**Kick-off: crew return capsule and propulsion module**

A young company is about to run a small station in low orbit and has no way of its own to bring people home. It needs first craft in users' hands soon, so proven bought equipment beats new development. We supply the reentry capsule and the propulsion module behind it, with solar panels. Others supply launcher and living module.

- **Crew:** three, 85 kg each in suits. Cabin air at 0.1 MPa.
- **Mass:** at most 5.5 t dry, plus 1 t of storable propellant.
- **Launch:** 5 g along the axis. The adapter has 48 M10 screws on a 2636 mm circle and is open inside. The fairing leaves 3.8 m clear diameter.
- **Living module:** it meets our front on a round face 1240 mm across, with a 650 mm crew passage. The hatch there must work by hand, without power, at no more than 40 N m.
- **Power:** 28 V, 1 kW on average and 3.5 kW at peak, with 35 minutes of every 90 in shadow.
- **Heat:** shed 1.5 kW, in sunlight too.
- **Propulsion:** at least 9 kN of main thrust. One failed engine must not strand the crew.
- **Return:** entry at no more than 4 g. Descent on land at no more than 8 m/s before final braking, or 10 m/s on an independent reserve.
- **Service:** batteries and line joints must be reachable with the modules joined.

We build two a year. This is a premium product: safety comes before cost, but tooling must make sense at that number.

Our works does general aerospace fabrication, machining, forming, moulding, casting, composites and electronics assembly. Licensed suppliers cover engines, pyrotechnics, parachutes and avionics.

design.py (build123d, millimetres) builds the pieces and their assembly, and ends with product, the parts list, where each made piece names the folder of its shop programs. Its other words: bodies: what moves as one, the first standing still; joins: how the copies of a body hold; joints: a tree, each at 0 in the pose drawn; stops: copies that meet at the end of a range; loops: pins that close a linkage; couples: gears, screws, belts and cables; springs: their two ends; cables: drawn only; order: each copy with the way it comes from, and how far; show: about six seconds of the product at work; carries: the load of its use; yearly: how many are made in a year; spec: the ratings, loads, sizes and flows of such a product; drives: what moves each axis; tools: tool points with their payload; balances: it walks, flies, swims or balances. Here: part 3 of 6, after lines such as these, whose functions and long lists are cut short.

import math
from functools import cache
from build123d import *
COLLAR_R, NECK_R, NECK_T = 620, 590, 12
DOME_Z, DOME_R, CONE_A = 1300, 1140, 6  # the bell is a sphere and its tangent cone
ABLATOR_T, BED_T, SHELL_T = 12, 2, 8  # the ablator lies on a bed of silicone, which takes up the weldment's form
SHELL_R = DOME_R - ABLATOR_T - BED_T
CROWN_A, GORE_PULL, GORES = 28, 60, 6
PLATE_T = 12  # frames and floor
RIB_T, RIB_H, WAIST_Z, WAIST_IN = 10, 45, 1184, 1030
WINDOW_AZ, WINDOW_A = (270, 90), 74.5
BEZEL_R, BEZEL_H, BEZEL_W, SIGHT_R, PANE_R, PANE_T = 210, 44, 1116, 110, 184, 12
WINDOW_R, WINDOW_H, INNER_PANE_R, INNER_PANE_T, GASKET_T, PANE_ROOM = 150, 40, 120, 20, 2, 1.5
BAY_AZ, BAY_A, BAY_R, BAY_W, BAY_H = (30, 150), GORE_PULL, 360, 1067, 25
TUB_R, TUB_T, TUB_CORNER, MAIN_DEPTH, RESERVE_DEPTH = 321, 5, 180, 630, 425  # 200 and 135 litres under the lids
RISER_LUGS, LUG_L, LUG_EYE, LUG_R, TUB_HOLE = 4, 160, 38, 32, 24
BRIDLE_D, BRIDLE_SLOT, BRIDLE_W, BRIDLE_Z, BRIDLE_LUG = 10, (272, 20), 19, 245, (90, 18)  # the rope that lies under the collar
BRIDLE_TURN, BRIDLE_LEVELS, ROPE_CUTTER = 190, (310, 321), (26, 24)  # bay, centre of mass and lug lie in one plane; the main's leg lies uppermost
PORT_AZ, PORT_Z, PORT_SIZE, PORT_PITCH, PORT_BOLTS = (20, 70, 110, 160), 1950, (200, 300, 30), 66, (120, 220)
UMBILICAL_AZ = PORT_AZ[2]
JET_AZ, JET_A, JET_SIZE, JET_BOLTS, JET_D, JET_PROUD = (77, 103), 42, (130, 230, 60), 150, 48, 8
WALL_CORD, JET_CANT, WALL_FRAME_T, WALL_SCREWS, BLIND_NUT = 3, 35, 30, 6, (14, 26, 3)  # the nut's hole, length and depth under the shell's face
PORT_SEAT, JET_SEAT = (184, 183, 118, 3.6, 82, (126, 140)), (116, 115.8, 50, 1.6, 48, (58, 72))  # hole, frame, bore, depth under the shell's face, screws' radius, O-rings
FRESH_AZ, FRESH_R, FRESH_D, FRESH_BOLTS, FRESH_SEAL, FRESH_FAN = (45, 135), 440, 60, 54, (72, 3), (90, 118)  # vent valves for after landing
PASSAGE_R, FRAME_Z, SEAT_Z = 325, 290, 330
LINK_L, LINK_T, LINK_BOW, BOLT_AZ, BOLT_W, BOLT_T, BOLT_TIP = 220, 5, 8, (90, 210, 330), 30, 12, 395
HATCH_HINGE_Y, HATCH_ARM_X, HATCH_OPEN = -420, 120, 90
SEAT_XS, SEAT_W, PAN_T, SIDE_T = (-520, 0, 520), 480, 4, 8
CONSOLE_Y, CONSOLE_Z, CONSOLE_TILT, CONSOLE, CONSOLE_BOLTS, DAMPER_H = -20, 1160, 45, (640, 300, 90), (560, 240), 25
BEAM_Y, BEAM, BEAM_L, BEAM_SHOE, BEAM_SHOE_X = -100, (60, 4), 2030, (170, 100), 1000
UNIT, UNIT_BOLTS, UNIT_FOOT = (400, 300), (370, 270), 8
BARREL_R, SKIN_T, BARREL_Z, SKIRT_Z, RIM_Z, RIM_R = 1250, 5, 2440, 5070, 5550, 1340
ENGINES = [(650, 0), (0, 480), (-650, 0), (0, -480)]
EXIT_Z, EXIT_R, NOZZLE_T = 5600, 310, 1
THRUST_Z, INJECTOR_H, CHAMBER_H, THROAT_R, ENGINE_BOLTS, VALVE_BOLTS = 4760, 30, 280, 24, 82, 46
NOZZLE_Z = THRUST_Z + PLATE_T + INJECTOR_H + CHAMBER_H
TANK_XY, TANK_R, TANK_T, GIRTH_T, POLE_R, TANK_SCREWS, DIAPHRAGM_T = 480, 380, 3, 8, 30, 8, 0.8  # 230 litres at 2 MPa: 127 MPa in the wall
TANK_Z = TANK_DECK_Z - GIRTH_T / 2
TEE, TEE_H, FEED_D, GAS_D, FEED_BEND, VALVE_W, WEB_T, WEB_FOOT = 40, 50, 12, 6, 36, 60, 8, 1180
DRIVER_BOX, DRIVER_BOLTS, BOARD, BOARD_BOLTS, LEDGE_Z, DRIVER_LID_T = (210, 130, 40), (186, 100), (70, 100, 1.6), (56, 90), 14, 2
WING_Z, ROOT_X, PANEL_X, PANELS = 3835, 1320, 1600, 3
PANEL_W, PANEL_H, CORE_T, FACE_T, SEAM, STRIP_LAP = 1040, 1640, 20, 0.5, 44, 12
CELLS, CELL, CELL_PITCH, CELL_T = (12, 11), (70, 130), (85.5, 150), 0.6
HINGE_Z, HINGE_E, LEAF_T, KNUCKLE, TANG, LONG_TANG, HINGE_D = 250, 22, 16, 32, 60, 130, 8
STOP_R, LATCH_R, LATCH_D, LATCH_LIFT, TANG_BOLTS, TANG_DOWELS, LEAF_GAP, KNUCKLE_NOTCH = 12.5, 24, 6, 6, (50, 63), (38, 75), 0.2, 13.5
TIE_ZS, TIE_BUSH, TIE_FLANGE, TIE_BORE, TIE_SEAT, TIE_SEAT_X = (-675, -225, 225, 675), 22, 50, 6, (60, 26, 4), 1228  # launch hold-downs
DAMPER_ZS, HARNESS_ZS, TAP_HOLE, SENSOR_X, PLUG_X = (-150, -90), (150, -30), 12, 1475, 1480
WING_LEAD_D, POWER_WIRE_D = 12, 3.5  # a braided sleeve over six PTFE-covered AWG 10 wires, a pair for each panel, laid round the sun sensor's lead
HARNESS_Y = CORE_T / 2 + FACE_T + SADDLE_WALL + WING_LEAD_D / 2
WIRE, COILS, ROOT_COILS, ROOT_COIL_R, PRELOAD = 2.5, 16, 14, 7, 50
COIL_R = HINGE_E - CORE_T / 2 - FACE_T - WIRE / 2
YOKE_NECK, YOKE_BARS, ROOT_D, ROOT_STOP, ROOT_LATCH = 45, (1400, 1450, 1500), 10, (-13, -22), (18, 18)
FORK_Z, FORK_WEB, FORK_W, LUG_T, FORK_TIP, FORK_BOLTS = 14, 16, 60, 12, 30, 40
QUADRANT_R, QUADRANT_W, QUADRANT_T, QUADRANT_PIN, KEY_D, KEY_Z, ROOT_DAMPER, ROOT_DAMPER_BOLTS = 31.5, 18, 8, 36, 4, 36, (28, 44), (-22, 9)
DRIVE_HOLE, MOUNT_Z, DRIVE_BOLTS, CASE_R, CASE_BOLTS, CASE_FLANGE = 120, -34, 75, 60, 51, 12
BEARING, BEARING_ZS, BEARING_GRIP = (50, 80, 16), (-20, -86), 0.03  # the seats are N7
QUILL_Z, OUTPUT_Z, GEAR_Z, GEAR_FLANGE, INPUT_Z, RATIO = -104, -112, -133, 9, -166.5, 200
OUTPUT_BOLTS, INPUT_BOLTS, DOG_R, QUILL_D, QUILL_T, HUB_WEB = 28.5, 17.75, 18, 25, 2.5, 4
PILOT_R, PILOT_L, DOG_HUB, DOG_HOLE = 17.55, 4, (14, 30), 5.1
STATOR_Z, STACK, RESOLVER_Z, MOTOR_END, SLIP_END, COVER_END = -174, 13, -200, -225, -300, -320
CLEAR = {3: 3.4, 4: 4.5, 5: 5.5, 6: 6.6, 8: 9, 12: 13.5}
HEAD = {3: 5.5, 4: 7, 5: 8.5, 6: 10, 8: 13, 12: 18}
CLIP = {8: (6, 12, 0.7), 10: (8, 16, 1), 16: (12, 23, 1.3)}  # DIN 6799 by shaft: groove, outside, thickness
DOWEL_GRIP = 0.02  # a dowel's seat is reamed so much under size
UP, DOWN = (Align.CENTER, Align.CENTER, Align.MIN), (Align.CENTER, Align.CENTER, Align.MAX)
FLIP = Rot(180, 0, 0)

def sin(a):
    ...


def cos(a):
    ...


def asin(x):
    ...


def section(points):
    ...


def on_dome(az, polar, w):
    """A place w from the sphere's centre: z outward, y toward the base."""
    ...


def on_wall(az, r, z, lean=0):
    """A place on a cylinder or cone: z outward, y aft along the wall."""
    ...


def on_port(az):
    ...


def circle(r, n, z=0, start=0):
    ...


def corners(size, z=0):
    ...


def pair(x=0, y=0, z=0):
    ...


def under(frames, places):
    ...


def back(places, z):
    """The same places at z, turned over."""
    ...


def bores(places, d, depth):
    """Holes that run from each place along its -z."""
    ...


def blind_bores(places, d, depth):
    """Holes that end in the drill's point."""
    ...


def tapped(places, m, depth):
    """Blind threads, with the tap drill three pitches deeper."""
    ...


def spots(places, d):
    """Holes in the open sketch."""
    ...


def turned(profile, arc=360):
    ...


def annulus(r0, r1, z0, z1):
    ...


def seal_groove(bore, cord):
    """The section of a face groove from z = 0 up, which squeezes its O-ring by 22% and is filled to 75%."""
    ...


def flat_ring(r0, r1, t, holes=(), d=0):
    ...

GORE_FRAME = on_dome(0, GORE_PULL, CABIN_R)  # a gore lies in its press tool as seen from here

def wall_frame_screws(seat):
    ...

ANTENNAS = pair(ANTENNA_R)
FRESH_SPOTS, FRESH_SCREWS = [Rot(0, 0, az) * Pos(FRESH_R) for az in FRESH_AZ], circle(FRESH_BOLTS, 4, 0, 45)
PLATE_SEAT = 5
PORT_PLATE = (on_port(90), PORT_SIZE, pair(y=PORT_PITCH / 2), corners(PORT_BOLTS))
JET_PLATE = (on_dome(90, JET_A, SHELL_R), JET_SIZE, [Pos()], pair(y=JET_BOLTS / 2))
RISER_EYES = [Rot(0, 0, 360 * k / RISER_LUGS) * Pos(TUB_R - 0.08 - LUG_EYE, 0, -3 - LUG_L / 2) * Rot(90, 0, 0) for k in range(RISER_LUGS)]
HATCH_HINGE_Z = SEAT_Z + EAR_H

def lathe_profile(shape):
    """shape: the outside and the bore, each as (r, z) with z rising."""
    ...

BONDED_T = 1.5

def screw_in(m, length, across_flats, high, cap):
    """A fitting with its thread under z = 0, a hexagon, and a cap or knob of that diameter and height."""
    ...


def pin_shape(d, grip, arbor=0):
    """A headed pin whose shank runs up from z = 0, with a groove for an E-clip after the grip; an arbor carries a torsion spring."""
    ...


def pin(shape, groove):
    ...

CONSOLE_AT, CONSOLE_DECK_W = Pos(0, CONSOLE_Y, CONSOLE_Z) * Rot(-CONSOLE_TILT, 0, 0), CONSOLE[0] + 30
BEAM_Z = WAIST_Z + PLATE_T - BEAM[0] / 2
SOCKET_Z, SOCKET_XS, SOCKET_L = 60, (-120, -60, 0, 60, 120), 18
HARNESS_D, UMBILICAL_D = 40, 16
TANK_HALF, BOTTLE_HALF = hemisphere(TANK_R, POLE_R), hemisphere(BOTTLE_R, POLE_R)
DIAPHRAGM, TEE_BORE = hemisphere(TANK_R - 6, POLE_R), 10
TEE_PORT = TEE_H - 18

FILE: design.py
def make_isolation_valve():
    with BuildPart() as valve:
        Box(TEE, TEE, TEE_H, align=UP)
        bores([FLIP], TEE_BORE, 10)
    return valve.part


def make_line_valve():
    """One in each feed line, so that any engine can be shut off from both propellants alone."""
    with BuildPart() as valve:
        Box(TEE - 6, TEE - 6, TEE_H, align=UP)
        bores([FLIP], TEE_BORE, TEE_H)
    return valve.part


FEED_Z = TANK_Z + GIRTH_T / 2 - TANK_HALF[0][1] + TANK_T + TEE_PORT
SHORT_FEED = TANK_XY - TEE / 2 - TEE_H - VALVE_W / 2
LONG_FEED = (ENGINES[0][0] - TANK_XY - TEE / 2 - TEE_H - FEED_BEND, TANK_XY - VALVE_W / 2 - FEED_BEND)


def make_short_feed_line():
    return flat_ring(TEE_BORE / 2, FEED_D / 2, SHORT_FEED)


def make_long_feed_line():
    a, b = LONG_FEED
    with BuildPart() as line:
        with BuildLine() as path:
            FilletPolyline((0, 0), (a + FEED_BEND, 0), (a + FEED_BEND, -b - FEED_BEND), radius=FEED_BEND)
        with BuildSketch(Plane.YZ):
            Circle(FEED_D / 2)
            Circle(TEE_BORE / 2, mode=Mode.SUBTRACT)
        sweep(path=path.line)
    return line.part


# Chamber and nozzle radiate at up to 1400 C: they are silicide-coated niobium, from a refractory metal works. The titanium injector's feeds
# cool two thirds of its face and the film covers the rest; the chamber's seal is of metal, and bears 700 C.
INJECTOR = ([(94, 0), (95, 1), (95, INJECTOR_H - 8), (63, INJECTOR_H - 8), (63, INJECTOR_H)], [])
# Twelve pairs of jets meet at 65 degrees, 12 mm off the face; twelve more lay a third of the fuel on the wall as a film, from 7 mm on.
# With a drop of 1.1 MPa they pass 0.33 kg/s of fuel and 0.54 of oxidiser: 0.8 MPa in the chamber, 2.5 kN
OXIDISER_R, FUEL_R, DOUBLETS, FEED_BORE, ORIFICE_L = 11, 32, 12, 4, 3.5
INJECTOR_SEALS, DRAIN = {"Oxidiser seal": (33, 2), "Inner fuel seal": (50, 2), "Outer fuel seal": (76, 2)}, (21.75, 2.5, 30)  # the drain's radius, width and way out
FEEDS = circle(FUEL_R, DOUBLETS) + circle(OXIDISER_R, DOUBLETS)
ORIFICES = [([Rot(0, 0, 360 * k / DOUBLETS) * Pos(r, 0, INJECTOR_H - ORIFICE_L) * Rot(0, 0, turn) * Rot(0, lean, 0) * Pos(0, 0, ORIFICE_L / cos(lean)) for k in range(DOUBLETS)], d, ORIFICE_L / cos(lean))
            for r, turn, lean, d in ((OXIDISER_R, 0, 20, 1.2), (FUEL_R, 180, 45, 0.85), (FUEL_R, 40, 50, 0.65))]  # mouths, diameter, length
CHAMBER, CHAMBER_T = [(42, 0), (42, 135), (THROAT_R, 170), (THROAT_R, 180), (103, CHAMBER_H)], 3
CHAMBER_FLANGE, CHAMBER_SCREWS, CHAMBER_SEAL = (88, -8, 4), circle(78, 8, 0, 22.5), (134, 2)  # the flange's radius and its two faces
NOZZLE = [(CHAMBER[-1][0], 0), (EXIT_R - NOZZLE_T, EXIT_Z - NOZZLE_Z)]


def make_injector():
    with BuildPart() as injector:
        revolve(section(lathe_profile(INJECTOR)), Axis.Z)
        blind_bores(back(FEEDS, 0), FEED_BORE, INJECTOR_H - ORIFICE_L)
        for mouths, d, long in ORIFICES:
            bores(under(mouths, [Pos(0, 0, 1)]), d, long + 1)
        bores(circle(ENGINE_BOLTS, 4, INJECTOR_H, 45), 8, INJECTOR_H)
        bores(back(CHAMBER_SCREWS, 0), CLEAR[6], INJECTOR_H)
        tapped(under(circle(VALVE_BOLTS, 4), [FLIP]), 6, 12)
    return injector.part


def make_chamber():
    r, seat, top = CHAMBER_FLANGE
    spigot, outside = INJECTOR[0][-1][0] + 0.05, [(r + CHAMBER_T, z) for r, z in CHAMBER[::-1]]
    with BuildPart() as chamber:
        revolve(section(CHAMBER + outside[:-1] + [(outside[-1][0], top), (r, top), (r, seat), (spigot, seat), (spigot, 0.1), (CHAMBER[0][0] + 1, 0.1)]), Axis.Z)
        revolve(Pos(0, 0, seat) * seal_groove(*CHAMBER_SEAL), Axis.Z, mode=Mode.SUBTRACT)
        bores(back(CHAMBER_SCREWS, seat), 6, top - seat)
    return chamber.part


def make_chamber_seal():  # as it lies in its groove, open toward the gas, with square corners
    bore, cord = CHAMBER_SEAL
    r0, r1, high, t = bore / 2, bore / 2 + cord - 0.05, 0.78 * cord, 0.3
    return turned([(r0, 0), (r1, 0), (r1, high), (r0, high), (r0, high - t), (r1 - t, high - t), (r1 - t, t), (r0, t)])


def make_nozzle():
    return turned(NOZZLE + [(r + NOZZLE_T, z) for r, z in NOZZLE[::-1]])


VALVE_PORT, DRAIN_PORT = THRUST_Z + PLATE_T - FEED_Z, on_wall(0, VALVE_W / 2, DRAIN[2])


def make_engine_valve():
    with BuildPart() as valve:
        add(flat_ring(0, VALVE_BOLTS + 9, UNIT_FOOT, circle(VALVE_BOLTS, 4), CLEAR[6]))
        Box(VALVE_W, VALVE_W, VALVE_PORT + 25, align=UP)
        bores([on_wall(az, VALVE_W / 2, VALVE_PORT) for az in (0, 180)], TEE_BORE, 20)
        bores([FLIP], 2 * (OXIDISER_R + 3), 4)
        revolve(section(annulus(FUEL_R - 3, FUEL_R + 3, 0, 4)), Axis.Z, mode=Mode.SUBTRACT)
        r, wide, way = DRAIN  # each propellant has its own O-ring, and the groove between the two drains overboard
        revolve(section(annulus(r - wide / 2, r + wide / 2, 0, wide)), Axis.Z, mode=Mode.SUBTRACT)
        bores([Pos(r) * FLIP], wide - 0.5, way + 1)
        bores([DRAIN_PORT], wide + 0.5, VALVE_W / 2 - r + 2)
        for seal in INJECTOR_SEALS.values():
            revolve(seal_groove(*seal), Axis.Z, mode=Mode.SUBTRACT)
    return valve.part


# ================================================================ wing drive electronics
BOARD_SPOTS = pair(BOARD[0] / 2 + 4)
DRIVER_ROOM, DRIVER_WELL = (2 * BOARD[0] + 18, BOARD[1] + 6), (2 * BOARD[0] + 18, BOARD_BOLTS[1] - 10)
PLUG_Y, PLUG_H, PLUG_PITCH = 33, 7, 2.5
PLUGS = {"Winding": (-20, 4), "Resolver and Hall": (-4, 6), "28 V bus": (-30, 2), "Data and inhibit": (18, 4)}  # first pin's x, ways; latching JST XA
DRIVER_WAYS = [Pos(x, DRIVER_BOX[1] / 2, 27) * Rot(-90, 0, 0) for x in (-58, -20, 20, 58)]


def make_driver_box():
    with BuildPart() as box:
        with BuildSketch():
            RectangleRounded(*DRIVER_BOX[:2], 6)
        extrude(amount=DRIVER_BOX[2])
        for size, floor in ((DRIVER_ROOM, LEDGE_Z), (DRIVER_WELL, 4)):
            with BuildSketch(Plane.XY.offset(floor)):
                RectangleRounded(*size, 8)
            extrude(amount=DRIVER_BOX[2], mode=Mode.SUBTRACT)
        bores(corners(DRIVER_BOLTS, DRIVER_BOX[2]), CLEAR[6], DRIVER_BOX[2])
        tapped(under(BOARD_SPOTS, corners(BOARD_BOLTS, LEDGE_Z)), 3, 8)
        bores(DRIVER_WAYS, 16, 14)
    return box.part


def make_driver_lid():
    with BuildPart() as lid:
        with BuildSketch():
            RectangleRounded(*DRIVER_BOX[:2], 6)
            spots(corners(DRIVER_BOLTS), CLEAR[6])
        extrude(amount=DRIVER_LID_T)
    return lid.part


def make_driver_board():
    with BuildPart() as board:
        with BuildSketch():
            RectangleRounded(*BOARD[:2], 3)
            spots(corners(BOARD_BOLTS), 3.2)
        extrude(amount=BOARD[2])
    return board.part


# ================================================================ wing drive
SHAFT_R, SEAT_R, BEARING_W = BEARING[0] / 2, BEARING[1] / 2, BEARING[2]
CASE_END, NUT_H, TIGHT_R, SHAFT_BORE = GEAR_Z + GEAR_FLANGE, 11, SEAT_R - BEARING_GRIP / 2, 22
BEARING_CASE = ([(CASE_R - 0.5, CASE_END), (CASE_R, CASE_END + 0.5), (CASE_R, MOUNT_Z - CASE_FLANGE), (88, MOUNT_Z - CASE_FLANGE), (88, MOUNT_Z), (56, MOUNT_Z), (56, -1), (55, 0)],
                [(45.5, CASE_END), (45, CASE_END + 0.5), (45, BEARING_ZS[1] - 2), (SEAT_R + 0.5, BEARING_ZS[1] - 2), (TIGHT_R, BEARING_ZS[1] - 1), (TIGHT_R, BEARING_ZS[1] + BEARING_W),
                 (36, BEARING_ZS[1] + BEARING_W), (36, BEARING_ZS[0]), (TIGHT_R, BEARING_ZS[0]), (TIGHT_R, -1), (SEAT_R + 0.5, 0)])
OUTPUT_SHAFT = ([(22.5, QUILL_Z), (23, QUILL_Z + 0.5), (23, QUILL_Z + 3), (SHAFT_R, QUILL_Z + 5), (SHAFT_R, BEARING_ZS[1] + 2),
                 (SHAFT_R + 0.005, BEARING_ZS[1] + 3), (SHAFT_R + 0.005, BEARING_ZS[0] + BEARING_W), (29, BEARING_ZS[0] + BEARING_W),
                 (29, -3), (SEAT_R - 0.5, -3), (SEAT_R - 0.5, FORK_Z - 0.5), (SEAT_R - 1, FORK_Z)],  # the head runs in the case's mouth as a labyrinth
                [(12, QUILL_Z), (SHAFT_BORE / 2, QUILL_Z + 1), (SHAFT_BORE / 2, FORK_Z - 3), (14, FORK_Z)])
MOTOR_CASE = ([(CASE_R - 0.5, MOTOR_END), (CASE_R, MOTOR_END + 0.5), (CASE_R, GEAR_Z - 0.5), (CASE_R - 0.5, GEAR_Z)],
              [(44, MOTOR_END), (43.5, MOTOR_END + 0.5), (43.5, RESOLVER_Z), (42.525, RESOLVER_Z), (42.525, STATOR_Z), (41, STATOR_Z), (41, -163), (45, -163), (45, GEAR_Z - 0.5), (45.5, GEAR_Z)])
ROTOR_HUB = ([(25, -192), (25.485, -191.5), (25.485, STATOR_Z + 2), (27.5, STATOR_Z + 2), (27.5, INPUT_Z)], [(21.5, -192), (21.5, INPUT_Z - HUB_WEB), (14.5, INPUT_Z - HUB_WEB), (14.5, INPUT_Z)])
DOG_END = OUTPUT_Z - DOG_HUB[1]  # its pilot centres it in the reducer's output, and its hub holds the quill straight
DRIVE_DOG = ([(DOG_HUB[0] - 0.3, DOG_END), (DOG_HUB[0], DOG_END + 0.3), (DOG_HUB[0], OUTPUT_Z - PILOT_L), (PILOT_R - 0.5, OUTPUT_Z - PILOT_L), (PILOT_R - 0.015, OUTPUT_Z - PILOT_L + 0.5),
              (PILOT_R - 0.015, OUTPUT_Z), (35, OUTPUT_Z), (35, QUILL_Z - 0.5), (34.5, QUILL_Z)], [(QUILL_D / 2 + 0.02, DOG_END), (QUILL_D / 2 + 0.02, QUILL_Z)])
DOG_DOWEL = 14
SLIP_FLANGE, COVER_FLANGE = 4, 6
COVER_Z = MOTOR_END - SLIP_FLANGE
DRIVE_COVER = ([(44, COVER_END), (46, COVER_END + 2), (46, COVER_Z - COVER_FLANGE), (CASE_R, COVER_Z - COVER_FLANGE), (CASE_R, COVER_Z)], [(12, COVER_END), (12, COVER_END + 4), (43, COVER_END + 4), (43, COVER_Z)])
MOTOR_SEAT, LEAD_WAYS = GEAR_Z - 31, [on_wall(az, CASE_R, z) for az, z in ((90, -196), (270, -196))]
STATOR_LEAD, COVER_HOLE = Pos(0, 33), WING_LEAD_D + 6
CASE_SCREWS, COVER_SCREWS = circle(CASE_BOLTS, 6), circle(CASE_BOLTS, 3, 0, 30)


def make_bearing_case():
    with BuildPart() as case:
        revolve(section(lathe_profile(BEARING_CASE)), Axis.Z)
        bores(circle(DRIVE_BOLTS, 6, MOUNT_Z), CLEAR[8], CASE_FLANGE)
        tapped(back(CASE_SCREWS, CASE_END), 4, 12)
    return case.part


def make_output_shaft():
    with BuildPart() as shaft:
        revolve(section(lathe_profile(OUTPUT_SHAFT)), Axis.Z)
        tapped(corners((FORK_BOLTS, FORK_BOLTS), FORK_Z), 8, 11)
        blind_bores(back(pair(DOG_R), QUILL_Z), DOG_HOLE, 12)
    return shaft.part


def make_motor_case():
    with BuildPart() as case:
        revolve(section(lathe_profile(MOTOR_CASE)), Axis.Z)
        bores(back(CASE_SCREWS, MOTOR_END), CLEAR[4], GEAR_Z - MOTOR_END)
        bores(back(CASE_SCREWS, MOTOR_END), 8, MOTOR_SEAT - MOTOR_END)
        tapped(back(COVER_SCREWS, MOTOR_END), 4, 12)
        bores(LEAD_WAYS, 7, 20)
    return case.part


def make_rotor_hub():
    with BuildPart() as hub:
        revolve(section(lathe_profile(ROTOR_HUB)), Axis.Z)
        bores(circle(INPUT_BOLTS, 6, INPUT_Z), CLEAR[3], HUB_WEB)
    return hub.part


def make_drive_dog():
    with BuildPart() as dog:
        revolve(section(lathe_profile(DRIVE_DOG)), Axis.Z)
        bores(circle(OUTPUT_BOLTS, 6, QUILL_Z, 30), CLEAR[4], QUILL_Z - OUTPUT_Z)
        blind_bores(pair(DOG_R, 0, QUILL_Z), 5 - DOWEL_GRIP, 6)
    return dog.part


def make_quill():
    return turned(annulus(QUILL_D / 2 - QUILL_T, QUILL_D / 2, SLIP_END, QUILL_Z - 3))


def make_drive_cover():
    with BuildPart() as cover:
        revolve(section(lathe_profile(DRIVE_COVER)), Axis.Z)
        bores(back(COVER_SCREWS, COVER_Z - COVER_FLANGE), CLEAR[4], COVER_FLANGE)
        bores(back([STATOR_LEAD], COVER_END), COVER_HOLE, 4)  # the hole in the middle is a vent
    return cover.part


def make_bearing_outer_ring():
    return turned([(34, 0), (SEAT_R - 1, 0), (SEAT_R, 1), (SEAT_R, BEARING_W - 1), (SEAT_R - 1, BEARING_W), (34, BEARING_W), (34, 12), (32.55, 11), (32.55, 5), (34, 4)])


def make_bearing_inner_ring():
    return turned([(SHAFT_R + 1, 0), (31, 0), (31, 4), (32.5, 5), (32.5, 11), (31, 12), (31, BEARING_W), (SHAFT_R + 1, BEARING_W), (SHAFT_R, BEARING_W - 1), (SHAFT_R, 1)])


def make_lock_nut():
    with BuildPart() as nut:
        revolve(section([(SHAFT_R, 0), (30.5, 0), (35, 3), (35, NUT_H), (SHAFT_R, NUT_H)]), Axis.Z)
        with PolarLocations(35, 4):
            Box(5, 6, NUT_H, align=UP, mode=Mode.SUBTRACT)
    return nut.part


def make_reducer_housing():
    with BuildPart() as housing:
        revolve(section([(21.05, -160.5), (44.98, -160.5), (44.98, GEAR_Z), (57.5, GEAR_Z), (57.5, CASE_END), (44.98, CASE_END), (44.98, OUTPUT_Z - 2), (38.05, OUTPUT_Z - 2), (38.05, -135), (21.05, -135)]), Axis.Z)
        bores(under(CASE_SCREWS, [Pos(0, 0, CASE_END)]), CLEAR[4], GEAR_FLANGE)
    return housing.part


def make_reducer_output():
    with BuildPart() as output:
        revolve(section(annulus(PILOT_R, 38, -134.9, OUTPUT_Z)), Axis.Z)
        bores(circle(OUTPUT_BOLTS, 6, OUTPUT_Z, 30), 4, 10)
    return output.part


def make_reducer_input():
    with BuildPart() as shaft:
        revolve(section([(14.5, INPUT_Z), (21, INPUT_Z), (21, -135), (17.5, -135), (17.5, OUTPUT_Z - PILOT_L - 1), (14.5, OUTPUT_Z - PILOT_L - 1)]), Axis.Z)
        bores(back(circle(INPUT_BOLTS, 6), INPUT_Z), 3, 8)
    return shaft.part


def make_motor_stator():
    z0, z1 = STATOR_Z - STACK, STATOR_Z
    with BuildPart() as stator:
        revolve(section([(32, z0), (33, z0), (33, z0 - 5), (40, z0 - 5), (40, z0), (42.5, z0), (42.5, z1), (40, z1), (40, z1 + 5), (33, z1 + 5), (33, z1), (32, z1)]), Axis.Z)
        with Locations((0, 0, z0 - 5)):
            with PolarLocations(32, 16):
                Box(3, 2, STACK + 10, align=UP, mode=Mode.SUBTRACT)
    return stator.part


def make_motor_rotor():
    return turned(annulus(25.5, 31.6, STATOR_Z - STACK - 2, STATOR_Z + 2))


def make_resolver_stator():
    return turned(annulus(26, 43.48, RESOLVER_Z - 16, RESOLVER_Z))


def make_resolver_rotor():
    return turned(annulus(QUILL_D / 2 + 0.02, 25.6, RESOLVER_Z - 16, RESOLVER_Z))


def make_slip_ring_stator():
    with BuildPart() as stator:
        revolve(section([(24.05, SLIP_END + 6), (42, SLIP_END + 6), (42, COVER_Z), (CASE_R, COVER_Z), (CASE_R, MOTOR_END), (43.45, MOTOR_END), (43.45, MOTOR_END + 3), (24.05, MOTOR_END + 3)]), Axis.Z)
        bores(back(COVER_SCREWS, COVER_Z), CLEAR[4], SLIP_FLANGE)
    return stator.part


def make_slip_ring_rotor():
    """Its terminal cap closes the quill, so no turning wire meets a standing one. It runs in the stator's own bearings; a soft silicone bond takes up the quill's run-out."""
    r = QUILL_D / 2 + 0.15
    return turned([(0, SLIP_END - 6), (24, SLIP_END - 6), (24, MOTOR_END + 3), (r, MOTOR_END + 3), (r, SLIP_END - 1), (0, SLIP_END - 1)])


# ================================================================ wings: drawn for the +x side, z = 0 on the drive's axis
FORK_X, FORK_GAP = BARREL_R + FORK_Z - ROOT_X, YOKE_NECK + QUADRANT_T + 0.2
FORK_TOP = FORK_GAP + LUG_T
HINGE_XS = [PANEL_X - SEAM / 2 + k * (PANEL_W + SEAM) for k in range(PANELS)]
HINGE_SIDES = [(-1) ** k for k in range(PANELS)]  # the axes lie on the back and the cell side in turn
HARNESS_WAY = 25
ROOT_DAMPER_SCREWS = under(Pos(ROOT_DAMPER_BOLTS[0]), pair(y=ROOT_DAMPER_BOLTS[1]))
FORK_FRAME = Rot(90, 0, 0) * Pos(0, 0, -FORK_W / 2)  # fork and yoke are milled lying flat


def make_root_fork():
    with BuildPart() as fork:
        with BuildSketch():
            web = FORK_X + FORK_WEB
            Polygon((FORK_X, -FORK_TOP), (FORK_TIP, -FORK_TOP), (FORK_TIP, -FORK_GAP), (web, -FORK_GAP), (web, FORK_GAP), (FORK_TIP, FORK_GAP), (FORK_TIP, FORK_TOP), (FORK_X, FORK_TOP), align=None)
            fillet([v for v in vertices() if abs(v.X - web) < 0.01], 10)
        extrude(amount=FORK_W)
        top, face = FORK_FRAME.inverse() * Pos(0, 0, FORK_TOP), FORK_FRAME.inverse() * on_wall(0, FORK_X + FORK_WEB, 0)
        bores([top], ROOT_D, 2 * FORK_TOP)
        bores([top * Pos(*ROOT_STOP)], 6 - DOWEL_GRIP, 2 * FORK_TOP)
        bores([top * Pos(*ROOT_LATCH)], 10, 2 * FORK_TOP)
        bores(under(top, ROOT_DAMPER_SCREWS), 4, LUG_T)
        bores(under(face, corners((FORK_BOLTS, FORK_BOLTS))), CLEAR[8], FORK_WEB)
        bores([face], HARNESS_WAY, FORK_WEB)
    return fork.part


YOKE_END = HINGE_XS[0] - SEAM / 2
YOKE_FRAME = Rot(90, 0, 0) * Pos(0, 0, -CORE_T / 2)
YOKE = [(ROOT_X - 10, YOKE_NECK), (ROOT_X + 52, YOKE_NECK), (YOKE_END - TANG - 2, HINGE_Z + LEAF_GAP), (YOKE_END - 9, HINGE_Z + LEAF_GAP),
        (YOKE_END - 9, HINGE_Z - LEAF_T - 4), (YOKE_END, HINGE_Z - LEAF_T - 16)]  # its corners clear the panel's knuckles
SPRING_NOTCH, ROOT_COIL_H = (30, 27), (ROOT_COILS + 0.25) * WIRE


def yoke_half_width(x):
    (x0, z0), (x1, z1) = YOKE[1:3]
    return z0 + (x - x0) * (z1 - z0) / (x1 - x0)


def make_yoke():
    with BuildPart() as yoke:
        with BuildSketch():
            Polygon(*[(x, -z) for x, z in YOKE], *YOKE[::-1], align=None)
            fillet([v for v in vertices() if abs(v.X - YOKE[1][0]) < 0.01], 12)
            fillet([v for v in vertices() if abs(abs(v.Y) - YOKE[4][1]) < 0.01], 7)
            with Locations((ROOT_X - 20, 0)):
                RectangleRounded(2 * (SPRING_NOTCH[0] + 20), 2 * SPRING_NOTCH[1], 7, mode=Mode.SUBTRACT)
        extrude(amount=CORE_T)
        with BuildSketch():  # windows between the cross bars
            for x0, x1 in zip(YOKE_BARS, YOKE_BARS[1:] + (YOKE_END - 5,)):
                x0, x1 = x0 + 5, x1 - 5
                z0, z1 = (min(yoke_half_width(x) - 28, HINGE_Z - 26) for x in (x0, x1))
                Polygon((x0, -z0), (x1, -z1), (x1, z1), (x0, z0), align=None)
            fillet(vertices(), 7)
        extrude(amount=CORE_T, mode=Mode.SUBTRACT)
        edge = YOKE_FRAME.inverse()
        bores([edge * Pos(ROOT_X, 0, YOKE_NECK)], ROOT_D, 2 * YOKE_NECK)
        blind_bores([edge * turn * Pos(ROOT_X + QUADRANT_PIN, 0, YOKE_NECK) for turn in (Pos(), FLIP)], 6 - DOWEL_GRIP, 13)
        bores([Pos(ROOT_X, KEY_Z, CORE_T)], KEY_D - DOWEL_GRIP, CORE_T)
        blind_bores([edge * Pos(ROOT_X + SPRING_NOTCH[0], ROOT_COIL_R, ROOT_COIL_H / 2) * Rot(0, -90, 0)], WIRE + 0.1, 14)
        tapped([edge * turn * Pos(HINGE_XS[0] - x, 0, HINGE_Z + LEAF_GAP) for turn in (Pos(), FLIP) for x in TANG_BOLTS], 6, 16)
        blind_bores([edge * turn * Pos(HINGE_XS[0] - x, 0, HINGE_Z + LEAF_GAP) for turn in (Pos(), FLIP) for x in TANG_DOWELS], 6 - DOWEL_GRIP, 15)
    return yoke.part


def make_root_quadrant():
    """Lies on the yoke's edge: the lock pin rides on it through all 90 degrees, and drops into its hole when the notch's end meets the stop."""
    with BuildPart() as quadrant:
        with BuildSketch():
            Circle(QUADRANT_R)
            with Locations(Rot(0, 0, math.degrees(math.atan2(ROOT_STOP[1], ROOT_STOP[0]))) * Pos(-3, -3)):
                Rectangle(2 * QUADRANT_R, 2 * QUADRANT_R, align=Align.MIN, mode=Mode.SUBTRACT)
            Circle(math.floor(math.hypot(*ROOT_STOP)) - 4)
            Rectangle(QUADRANT_PIN + QUADRANT_W / 2, QUADRANT_W, align=(Align.MIN, Align.CENTER))
            spots([Pos()], ROOT_D)
            spots([Pos(*ROOT_LATCH)], LATCH_D)
            spots([Pos(QUADRANT_PIN)], 6 - DOWEL_GRIP)
        extrude(amount=QUADRANT_T)
    return quadrant.part


def make_yoke_sheet():
    """Closes the yoke's back, and carries the sun sensor and the harness's plug."""
    with BuildPart() as sheet:
        with BuildSketch():
            half = [(YOKE_BARS[0] - 10, yoke_half_width(YOKE_BARS[0] - 10))] + YOKE[2:]
            Polygon(*[(x, -z) for x, z in half], *half[::-1], align=None)
            spots([Pos(SENSOR_X, 0)], TAP_HOLE)
        extrude(amount=FACE_T)
    return sheet.part


def leaf(tang, holes, track=False):
    """A knuckle about the origin, and a tang that lies in the panel toward -x, under -y; holes: radius, diameter."""
    with BuildPart() as part:
        with BuildSketch():
            end, low, high = -SEAM / 2 - tang, -HINGE_E - CORE_T / 2, -HINGE_E + CORE_T / 2
            Polygon((end, low), (0, low), (0, high), (end, high), align=None)
            Circle(KNUCKLE)
            fillet(vertices().sort_by_distance((-math.sqrt(KNUCKLE**2 - high**2), high))[0], 4)
            Circle(HINGE_D / 2, mode=Mode.SUBTRACT)
            spots([Pos(-x, -HINGE_E) for x in TANG_BOLTS], CLEAR[6])
            if tang == TANG:  # on the yoke two dowels bear the fold's moment, with 2.6 kN each when the lock pins have all that they hold
                spots([Pos(-x, -HINGE_E) for x in TANG_DOWELS], 6 - DOWEL_GRIP)
            for r, d in holes:
                spots([Pos(0, -r)], d)
            if track:
                SlotArc(Edge.make_circle(STOP_R, start_angle=-89.6, end_angle=89.6), LATCH_D + 0.2, mode=Mode.SUBTRACT)  # its ends are the hinge's stops
        extrude(amount=LEAF_T)
    return part.part


def make_hinge_leaf():
    return leaf(LONG_TANG, [(STOP_R, LATCH_D - DOWEL_GRIP), (LATCH_R, LATCH_D)])


def make_latch_leaf():
    return leaf(TANG, [(LATCH_R, 10)])


def make_stop_leaf():
    return leaf(TANG, [(LATCH_R, 10)], track=True)


ARBOR = COILS * WIRE + 6
HINGE_PIN = pin_shape(HINGE_D, 2 * LEAF_T + 4 * LEAF_GAP, ARBOR)
ROOT_PIN = pin_shape(ROOT_D, 2 * FORK_TOP + 0.2)


def make_hinge_pin():
    return pin(*HINGE_PIN)


ROOT_KEY, ROOT_HEAD = on_wall(0, ROOT_D / 2, FORK_TOP - KEY_Z), Pos(0, 0, ROOT_PIN[0][0][0][1]) * FLIP


def make_root_pin():
    """Cross-pinned to the yoke; its head turns the root damper."""
    with BuildPart() as part:
        add(pin(*ROOT_PIN))
        bores([ROOT_KEY], KEY_D + 0.1, ROOT_D)
        tapped([ROOT_HEAD], 6, 10)
    return part.part


def make_root_damper_housing():
    d, high = ROOT_DAMPER
    with BuildPart() as housing:
        with BuildSketch():
            with Locations((ROOT_DAMPER_BOLTS[0] + 2, 0)):
                Rectangle(18, d)
            spots(ROOT_DAMPER_SCREWS, CLEAR[4])
        extrude(amount=LUG_T)
        revolve(section([(8.05, 4.5), (d / 2, 4.5), (d / 2, high), (0, high), (0, high - 8), (8.05, high - 8)]), Axis.Z)
    return housing.part


def make_root_damper_rotor():
    return turned([(0, -4), (3, -4), (3, 4), (8, 4), (8, ROOT_DAMPER[1] - 8.1), (0, ROOT_DAMPER[1] - 8.1)])


def torsion_spring(r, height, legs):
    """The close-wound coil is drawn as a ring; legs: root, direction, length."""
    with BuildPart() as spring:
        revolve(section(annulus(r - WIRE / 2, r + WIRE / 2, -WIRE / 2, height + WIRE / 2)), Axis.Z)
        for root, way, length in legs:
            with Locations(Plane(root, z_dir=way)):
                Cylinder(WIRE / 2 - 0.01, length, align=UP)
    return spring.part


HINGE_LEGS = [((0, -COIL_R, 0), (-1, 0, 0), SEAM / 2 + 12), ((0, -COIL_R, COILS * WIRE), (1, 0, 0), SEAM / 2 + 12)]
ROOT_LEAN = math.degrees(math.atan2(-ROOT_STOP[0], -ROOT_STOP[1])) - asin((ROOT_COIL_R + WIRE / 2 + 3) / math.hypot(*ROOT_STOP))
ROOT_LEGS = [((-ROOT_COIL_R * cos(ROOT_LEAN), ROOT_COIL_R * sin(ROOT_LEAN), 0), (-sin(ROOT_LEAN), -cos(ROOT_LEAN), 0), 27), ((0, ROOT_COIL_R, ROOT_COIL_H), (1, 0, 0), SPRING_NOTCH[0] + 12)]


def make_hinge_spring():
    return torsion_spring(COIL_R, COILS * WIRE, HINGE_LEGS)


def make_root_spring():
    return torsion_spring(ROOT_COIL_R, ROOT_COIL_H, ROOT_LEGS)


LATCH_IN, LATCH_H, LATCH_SEAT = 11, 22, LEAF_T - LUG_T  # the shoulder is drawn down on a leaf, or on a spacer on the fork


def make_latch_body():
    with BuildPart() as body:
        revolve(section([(3, -LATCH_IN), (5, -LATCH_IN), (5, LATCH_SEAT), (6, LATCH_SEAT), (6, LATCH_H), (3, LATCH_H)]), Axis.Z)
        with BuildSketch(Plane.XY.offset(LATCH_H)):
            RegularPolygon(6.5, 6, major_radius=False)
            Circle(3, mode=Mode.SUBTRACT)
        extrude(amount=-10)
    return body.part


def make_latch_spacer():
    return turned([(5.25, 0), (8, 0), (8, LATCH_SEAT), (5.25, LATCH_SEAT)])

def make_latch_pin():
    tip = -LUG_T - LATCH_LIFT + 0.5
    return turned([(0, tip), (2.5, tip), (2.97, tip + 2), (2.97, LATCH_H), (6, LATCH_H), (6, LATCH_H + 6), (0, LATCH_H + 6)])


# For launch four aramid ties of 6 kN draw each folded wing's bushes together and its posts into seats in the barrel. They lie on the
# stack's middle line, so its weight puts no torque on the drive. Once cut, a tie springs back into the outer panel's bush
STACK_X = ROOT_X + 2 * HINGE_E  # the folded first panel's middle plane
POST_FOOT, PANEL_BACK, BUSH_END = TIE_SEAT_X - TIE_SEAT[2] + 0.1 - STACK_X, -CORE_T / 2 - FACE_T, HINGE_E - 0.1
BUSH_NECK = [(TIE_FLANGE / 2, PANEL_BACK), (TIE_BUSH / 2, PANEL_BACK), (TIE_BUSH / 2, BUSH_END - 0.5), (TIE_BUSH / 2 - 0.5, BUSH_END)]
TIE_BUSH_SHAPE = ([(TIE_BUSH / 2 - 0.5, -BUSH_END), (TIE_BUSH / 2, 0.5 - BUSH_END), (TIE_BUSH / 2, PANEL_BACK - 3), (TIE_FLANGE / 2, PANEL_BACK - 3)] + BUSH_NECK, [(TIE_BORE / 2, -BUSH_END), (TIE_BORE / 2, BUSH_END)])
TIE_POST = ([(TIE_FLANGE / 2 - 2, POST_FOOT), (TIE_FLANGE / 2, POST_FOOT + 3.4)] + BUSH_NECK,
            [(TIE_FLANGE / 2 - 4, POST_FOOT), (TIE_FLANGE / 2 - 4, PANEL_BACK - 8), (TIE_BORE / 2, PANEL_BACK - 8), (TIE_BORE / 2, BUSH_END)])
TIE_SEAT_SHAPE = ([(TIE_SEAT[0] / 2, -TIE_SEAT[1]), (TIE_SEAT[0] / 2, 0)], [(5, -TIE_SEAT[1]), (5, -TIE_SEAT[2]), (TIE_FLANGE / 2 - 1.8, -TIE_SEAT[2]), (TIE_FLANGE / 2 + 0.6, 0)])
TIE_SPOTS = [Pos(0, z) for z in TIE_ZS]


def make_tie_bush():
    return turned(lathe_profile(TIE_BUSH_SHAPE))


def make_tie_post():
    return turned(lathe_profile(TIE_POST))


def make_tie_seat():
    return turned(lathe_profile(TIE_SEAT_SHAPE))


def make_cord_cutter():
    return screw_in(10, 14, 12, 10, (11, 20))


DAMPER_L = DAMPER_ZS[1] - DAMPER_ZS[0]


def damper_half(z0, z1, side):
    """A drum on the hinge's axis, with a foot that lies on the margin of the panel toward side."""
    with BuildPart() as half:
        with BuildSketch(Plane.XY.offset(z0)):
            face = CORE_T / 2 + FACE_T - HINGE_E
            Circle(-face - 1)
            with Locations((side * (SEAM / 2 + 13) / 2, face + 1)):
                Rectangle(SEAM / 2 + 13, 2)
        extrude(amount=z1 - z0)
    return half.part


def make_damper_housing():
    with BuildPart() as housing:
        add(damper_half(0, DAMPER_L / 2, -1))
        bores([Pos(0, 0, DAMPER_L / 2)], 8.1, 26)
    return housing.part


def make_damper_rotor():
    with BuildPart() as rotor:
        add(damper_half(DAMPER_L / 2 + 0.5, DAMPER_L, 1))
        revolve(section(annulus(0, 4, DAMPER_L / 2 - 25.5, DAMPER_L)), Axis.Z)
    return rotor.part


def make_sun_sensor():
    with BuildPart() as sensor:
        Box(30, 30, CORE_T - 2, align=UP)
        Cylinder(TAP_HOLE / 2 - 1, 10, align=DOWN)
    return sensor.part


def harness_block(long, wide):
    """Lies on a panel's back, round the harness, which runs along x through the origin."""
    with BuildPart() as block:
        Box(long, 2 * (HARNESS_Y - CORE_T / 2 - FACE_T), wide)
        bores([on_wall(0, long / 2, 0)], WING_LEAD_D + 0.2, long)
    return block.part


def make_harness_saddle():
    return harness_block(25, 25)


def make_harness_plug():
    return harness_block(40, 40)


def panel_cuts(t, edges):
    """The ways for the cells' lead, the hold-downs' bushes and the hinges' knuckles."""
    bores([FLIP], TAP_HOLE, t)
    bores(back(TIE_SPOTS, 0), TIE_BUSH + 0.2, t)
    with Locations(*[(e * PANEL_W / 2, s * HINGE_Z) for e in edges for s in (-1, 1)]):
        Box(2 * KNUCKLE_NOTCH, 2 * LEAF_T + 2, t, align=UP, mode=Mode.SUBTRACT)


def make_panel_face():
    with BuildPart() as face:
        Box(PANEL_W, PANEL_H, FACE_T, align=UP)
        panel_cuts(FACE_T, (-1, 1))
    return face.part


def make_seam_strip():
    """Closes the seam between two panels, on the side that opens when they fold."""
    with BuildPart() as strip:
        Box(SEAM + STRIP_LAP - 1, PANEL_H, FACE_T, align=(Align.MIN, Align.CENTER, Align.MIN))
    return strip.part


def panel_core(edges):
    with BuildPart() as core:
        Box(PANEL_W, PANEL_H, CORE_T, align=UP)
        for e, tang in zip(edges, (LONG_TANG, TANG)):
            with Locations(*[(e * (PANEL_W - tang) / 2, s * (HINGE_Z + e * (LEAF_T / 2 + LEAF_GAP))) for s in (-1, 1)]):
                Box(tang, LEAF_T, CORE_T, align=UP, mode=Mode.SUBTRACT)
        panel_cuts(CORE_T, edges)
    return core.part


def make_panel_core():
    return panel_core((-1, 1))


def make_tip_core():
    return panel_core((-1,))


def make_cell_array():
    with BuildPart() as array:
        with BuildSketch():
            with GridLocations(*CELL_PITCH, *CELLS):
                Rectangle(*CELL)
            with GridLocations(CELL_PITCH[0], 0, CELLS[0], 1):  # the strings' ribbons and their bus
                Rectangle(2, CELL_PITCH[1] * (CELLS[1] - 1))
            Rectangle(CELL_PITCH[0] * (CELLS[0] - 1), 2)
        extrude(amount=CELL_T)
    return array.part


# ================================================================ standard parts
def make_cap_screw(m, length):
    with BuildPart() as screw:
        Cylinder(HEAD[m] / 2, m, align=UP)
        Cylinder(m / 2, length, align=DOWN)
        with BuildSketch(Plane.XY.offset(m)):
            RegularPolygon(0.45 * m, 6)
        extrude(amount=-0.55 * m, mode=Mode.SUBTRACT)
    return screw.part


def make_sunk_screw(m, length):
    with BuildPart() as screw:
        revolve(section([(0, 0), (1.12 * m, 0), (m / 2, -0.62 * m), (m / 2, -length), (0, -length)]), Axis.Z)
        with BuildSketch():
            RegularPolygon(0.36 * m, 6)
        extrude(amount=-0.4 * m, mode=Mode.SUBTRACT)
    return screw.part


SHOULDER = LINK_T + 1


def make_shoulder_screw():
    return turned([(0, -7), (3, -7), (3, 0), (4, 0), (4, SHOULDER), (6.5, SHOULDER), (6.5, SHOULDER + 5.5), (0, SHOULDER + 5.5)])


def make_umbilical_grommet():
    bore, waist = UMBILICAL_D / 2 + 0.2, HARNESS_D / 2 - 0.1
    return turned([(bore, -10), (waist, -10), (waist, 0), (waist + 6, 0), (waist + 6, 3), (bore, 3)])


GROMMETS = {  # hole, cable, length
    "Harness grommet": (SHAFT_BORE, WING_LEAD_D, 10), "Cover grommet": (COVER_HOLE, WING_LEAD_D, 4), "Motor grommet": (7, 4, 12), "Box grommet": (16, 5, 12),
    "Panel grommet": (TAP_HOLE, TAP_HOLE - 2, CORE_T + 2 * FACE_T)}


def make_grommet(name):
    hole, lead, length = GROMMETS[name]
    return turned(annulus(lead / 2 + 0.1, hole / 2 - 0.02, -length, 0))


def make_set_screw(m, length):
    with BuildPart() as screw:
        revolve(section([(0, 0), (m / 2, 0), (m / 2, 0.6 - length), (m / 2 - 0.6, -length), (0, -length)]), Axis.Z)
        with BuildSketch():
            RegularPolygon(0.29 * m, 6)
        extrude(amount=-0.5 * m, mode=Mode.SUBTRACT)
    return screw.part


def make_dowel(d, length):
    return turned([(0, 0), (0.4 * d, 0), (d / 2, 0.1 * d), (d / 2, length - 0.1 * d), (0.4 * d, length), (0, length)])


def make_clip(shaft):
    groove, outside, t = CLIP[shaft]
    with BuildPart() as clip:
        with BuildSketch():
            Circle(outside / 2)
            Circle(groove / 2, mode=Mode.SUBTRACT)
            Rectangle(outside, 0.84 * groove, align=(Align.MIN, Align.CENTER), mode=Mode.SUBTRACT)
        extrude(amount=t)
    return clip.part


def make_o_ring(bore, cord):
    with BuildPart() as ring:
        Torus((bore + cord) / 2, cord / 2)
    return ring.part


# ================================================================ places, joins and order of assembly
PLACES, BODIES, JOINS, ORDER, STANDARD, DOWELS = {}, {"craft": []}, [], [], {}, {}
JOINTS, STOPS, LOOPS, COUPLES, SPRINGS, DRIVES = [], [], [], [], [], []
TOP, BOTTOM, RADIAL = (0, 0, 1), (0, 0, -1), (1, 0, 0)
ACROSS = Plane.YZ.location  # a flat piece that stands along y, its thickness along x


def point(at, *offset):
    return [round(c, 3) for c in (at * Pos(*offset)).position]


def toward(at, way=TOP):
    return [round(c, 6) for c in ((at * Pos(*way)).position - at.position).normalized()]


def turns(*azimuths):
    return [Rot(0, 0, az) for az in azimuths]


HALVES, QUARTERS = turns(0, 180), turns(0, 90, 180, 270)


def fit(steps, piece, places, way=TOP, travel=50, body="craft", apart=True):
    """Puts copies of a piece in, each from its own way; those that lie apart and come from one side share a step."""
    known, names = PLACES.setdefault(piece, []), []
    for at in places if isinstance(places, list) else [places]:
        known.append(at)
        names.append(f"{piece}-{len(known)}")
        if apart and len(names) > 1 and steps[-1]["from"] == toward(at, way):
            steps[-1]["put"].append(names[-1])
        else:
            steps.append({"put": [names[-1]], "from": toward(at, way), "travel": travel})
    BODIES.setdefault(body, []).extend(names)
    return names


def fit_unit(steps, parts, way=TOP, travel=50):
    """Puts the parts of one bought unit in together; parts: piece, place, body."""
    names = [fit([], piece, at, body=body)[0] for piece, at, body in parts]
    steps.append({"put": names, "from": toward(parts[0][1], way), "travel": travel})
    return names


def fit_group(steps, name, inner, way, travel):
    steps += [{"group": name, "steps": inner}, {"put": ["@" + name], "from": list(way), "travel": travel}]


def form_in_place(steps, piece, places, how="poured"):
    """Compound that cures where it lies, or cloth that is laced on there."""
    names = fit([], piece, places)
    steps.extend({"put": [name], "in_place": how} for name in names)
    return names


def lead_out(steps, *moves):
    """Gives the last step the rest of its way, from where its straight move ends to the open."""
    step = steps[-1]
    step["path"] = [[round(c * step["travel"], 3) for c in step["from"]], *map(list, moves)]
    del step["from"], step["travel"]


def screw(steps, m, length, places, body="craft", sunk_head=False):
    piece = f"{'Countersunk screw' if sunk_head else 'Screw'} M{m}x{length}"
    STANDARD[piece] = f"{'ISO10642' if sunk_head else 'ISO4762'} M{m}x{length}"
    return fit(steps, piece, places, TOP, length + 5, body)


def dowel(steps, d, length, places, body, way=TOP):
    DOWELS[f"Dowel {d}x{length}"] = d, length
    return fit(steps, f"Dowel {d}x{length}", places, way, length + 5, body)


def grommet(steps, name, places, seats, body="craft"):
    """Grommets are potted in with silicone, and grip their cables."""
    join("glue", fit(steps, name, places, TOP, GROMMETS[name][2] + 5, body), seats)


def pin_clip(steps, pin_name, shape, d, at, body):
    clip = f"E-clip {CLIP[d][0]}"
    STANDARD[clip] = f"DIN6799 {CLIP[d][0]}"
    join("snap", fit(steps, clip, at * Pos(0, 0, shape[1][1] + 0.05), (-1, 0, 0), CLIP[d][1], body), [pin_name])


def pivot(steps, piece, shape, d, at, body="craft", moves=()):
    """A headed pin and its E-clip."""
    name = fit(steps, piece, at, BOTTOM, shape[1][1] + 8, body)[0]
    if moves:
        lead_out(steps, *moves)
    pin_clip(steps, name, shape, d, at, body)


def join(kind, these, those):
    """Joins two lists in turn; the shorter one serves an even share of the longer."""
    n = max(len(these), len(those))
    JOINS.extend([these[k * len(these) // n], those[k * len(those) // n], kind] for k in range(n))


def seams(ring):
    join("weld", ring[: len(ring) if len(ring) > 2 else 1], (ring[1:] + ring[:1])[: len(ring) if len(ring) > 2 else 1])


def joint(name, kind, on, moves, at, axis, span=None, **more):
    JOINTS.append({"name": name, "type": kind, "on": on, "moves": moves, "at": point(at), "axis": toward(at, axis), **({"range": span} if span else {}), **more})


def boxed_unit(steps, name, at, length):
    fit(steps, name, at, TOP, 40)
    screw(steps, 8, length, under(at, corners(UNIT_BOLTS, UNIT_FOOT)))
    return [at * Pos(x, UNIT[1] / 2 - 30 + SOCKET_L, SOCKET_Z) * Rot(-90, 0, 0) for x in SOCKET_XS]


# ---------------------------------------------------------------- the bell
GORE_KINDS = {30: "Bay gore", 90: "Jet gore", 150: "Bay gore", 210: "Plain gore", 270: "Window gore", 330: "Plain gore"}
WINDOWS = [on_dome(az, WINDOW_A, BEZEL_W) for az in WINDOW_AZ]
BAYS = [on_dome(az, BAY_A, BAY_W) for az in BAY_AZ]
PORTS, JETS = [on_port(az) for az in PORT_AZ], [on_dome(az, JET_A, SHELL_R) for az in JET_AZ]
TUB_SOCKETS = [at * Pos(0, 0, -depth - TUB_T) * FLIP for at, depth in zip(BAYS, (MAIN_DEPTH, RESERVE_DEPTH))]
HATCH_HINGE = Pos(0, HATCH_HINGE_Y, HATCH_HINGE_Z)
BRIDLE_EYES = [Rot(0, 0, az + way * BRIDLE_TURN) * Pos(NECK_R + BRIDLE_LUG[1], 0, BRIDLE_Z) * Rot(90, 0, 0) for az, way in zip(BAY_AZ, (1, -1))]
FRESH_VALVES = under(Pos(0, 0, SEAT_Z), FRESH_SPOTS)


def fit_wall_unit(piece, kind, at, seat, screws, wall):
    """A thruster or socket, with its frame and the nuts for the plate over it."""
    face = at * Pos(0, 0, -seat[3] - WALL_FRAME_T)
    join("weld", [wall], fit(ORDER, f"{kind} frame", face) + fit(ORDER, "Blind nut", under(at * Pos(0, 0, -BLIND_NUT[2]), screws), TOP, 35))
    for ring in ("Inner", "Outer"):
        fit(ORDER, f"{ring} {kind.lower()} seal", face * Pos(0, 0, -0.39 * WALL_CORD), BOTTOM, 10)
    fit(ORDER, piece, at, BOTTOM, 50)
    screw(ORDER, 6, 20, under(face * Pos(0, 0, -UNIT_FOOT), wall_frame_screws(seat)))
    if kind == "Jet":
        lead_out(ORDER, [130 * c for c in toward(at, BOTTOM)], (0, 0, 1800))


def build_bell():
    frame = fit(ORDER, "Hatch frame", Pos(0, 0, FRAME_Z))
    gores = {az: fit(ORDER, kind, Rot(0, 0, az) * GORE_FRAME, TOP, 150)[0] for az, kind in GORE_KINDS.items()}
    ring = list(gores.values())
    join("weld", ring, frame)
    seams(ring)
    join("weld", fit(ORDER, "Shoulder rib", under(turns(*range(0, 360, 360 // GORES)), [Pos(0, RIB_T / 2, DOME_Z) * Rot(90, 0, 0)]), (-1, 1, 0), 80), ring)
    cone = fit(ORDER, "Port panel", QUARTERS[:2], (1, 1, 0), 150) + fit(ORDER, "Cone panel", QUARTERS[2:], (1, 1, 0), 150)
    seams(cone)
    join("weld", ring, cone)
    waist = fit(ORDER, "Waist frame", under(HALVES, [Pos(0, 0, WAIST_Z)]), TOP, 1100, apart=False)
    join("weld", waist, cone)
    join("weld", fit(ORDER, "Window frame", under(WINDOWS, [Pos(0, 0, -WINDOW_H)])), [gores[az] for az in WINDOW_AZ])
    neck = fit(ORDER, "Neck ring", Pos(), BOTTOM, 100)
    join("weld", neck, ring)
    build_hatch(frame)
    fit(ORDER, "Vent seal", under(FRESH_VALVES, [Pos(0, 0, 0.39 * FRESH_SEAL[1])]), TOP, 10)
    fit(ORDER, "Vent valve", FRESH_VALVES, TOP, 60)
    screw(ORDER, 6, 20, under(under(FRESH_VALVES, [Pos(0, 0, UNIT_FOOT)]), FRESH_SCREWS))
    for az, at, piece, depth, socket in zip(BAY_AZ, BAYS, ("Main tub", "Reserve tub"), (MAIN_DEPTH, RESERVE_DEPTH), TUB_SOCKETS):
        bay = []
        bay_frame, collar = fit(bay, "Bay frame", at * Pos(0, 0, -BAY_H)), fit(bay, "Bay collar", at, BOTTOM)
        lugs = fit(bay, "Riser lug", under(under(at, RISER_EYES), [Pos(0, 0, -PLATE_T / 2)]), (0, 1, 0), LUG_L + 10)
        tub = fit(bay, piece, at, BOTTOM)
        join("weld", bay_frame + lugs + tub, collar)
        join("weld", fit(bay, "Tub socket", socket, TOP, 10), tub)
        fit_group(ORDER, piece.lower(), bay, toward(at), depth + 60)
        join("weld", bay_frame, [gores[az]])
    build_console(waist[1:])
    walls = {"Port": [cone[az // 90] for az in PORT_AZ], "Jet": [gores[90]] * len(JETS)}
    for az, at, wall in zip(PORT_AZ, PORTS, walls["Port"]):
        fit_wall_unit("Umbilical socket" if az == UMBILICAL_AZ else "Entry thruster pair", "Port", at, PORT_SEAT, PORT_PLATE[3], wall)
    for at, wall in zip(JETS, walls["Jet"]):
        fit_wall_unit("Entry thruster", "Jet", at, JET_SEAT, JET_PLATE[3], wall)
    base_ring = build_floor(cone)
    ablator = fit(ORDER, "Side shield", Pos(), BOTTOM, 2100) + fit(ORDER, "Shoulder band", Pos(), TOP, 200)  # after the last weld that would lie under them
    join("glue", ablator + cone + ring + base_ring, form_in_place(ORDER, "Shield bed", Pos()))
    join("glue", fit(ORDER, "Crown shield", Pos(0, 0, FRAME_Z - ABLATOR_T), BOTTOM, 110), frame)
    fit(ORDER, "Bonded seal M16", under(Pos(0, 0, FRAME_Z) * FLIP, ANTENNAS), TOP, 120)
    fit(ORDER, "Antenna", under(Pos(0, 0, FRAME_Z - BONDED_T) * FLIP, ANTENNAS), TOP, 130)
    band = fit(ORDER, "Lock band", Pos(), BOTTOM)
    join("weld", band, neck)
    join("weld", fit(ORDER, "Docking ring", Pos(), BOTTOM), band)
    lugs = fit(ORDER, "Bridle lug", under(BRIDLE_EYES, [Pos(0, 0, -PLATE_T / 2)]), RADIAL)
    join("weld", lugs, neck)
    join("glue", fit(ORDER, "Rope cutter", BRIDLE_EYES[0] * Pos(0, 0, PLATE_T / 2), RADIAL), lugs[:1])
    for kind, places, screws in (("Port", PORTS, corners(PORT_BOLTS, PLATE_SEAT)), ("Jet", JETS, pair(0, JET_BOLTS / 2, PLATE_SEAT))):
        join("glue", fit(ORDER, f"{kind} plate", places), walls[kind])
        screw(ORDER, 6, 25, under(places, screws))


def build_console(waist):
    stand, panel = [], []
    beam = fit(stand, "Console beam", Pos(-BEAM_L / 2, BEAM_Y, BEAM_Z) * ACROSS)
    cheeks = [fit(stand, "Console cheek", Pos(x) * ACROSS, way, BEAM_L / 3)[0] for x, way in ((CONSOLE_DECK_W / 2, TOP), (-CONSOLE_DECK_W / 2 - SIDE_T, BOTTOM))]
    join("weld", cheeks, beam)
    join("weld", cheeks, fit(stand, "Console deck", CONSOLE_AT, TOP, 100))
    shoes = fit(stand, "Beam shoe", [Pos(x, BEAM_Y, WAIST_Z + PLATE_T) for x in (BEAM_SHOE_X, -BEAM_SHOE_X)])
    join("weld", shoes, beam)
    fit_group(ORDER, "console stand", stand, TOP, 1200)
    join("weld", shoes, waist)
    fit(panel, "Console", CONSOLE_AT * Pos(0, 0, SIDE_T + DAMPER_H))
    fit(panel, "Console damper", under(CONSOLE_AT, corners(CONSOLE_BOLTS, SIDE_T)), BOTTOM, 20)
    fit_group(ORDER, "console", panel, toward(CONSOLE_AT), 100)
    lead_out(ORDER, (0, 0, 1100))
    screw(ORDER, 8, 20, under(CONSOLE_AT, back(corners(CONSOLE_BOLTS), 0)))
    lead_out(ORDER, (0, -500, -60), (0, 0, 1400))
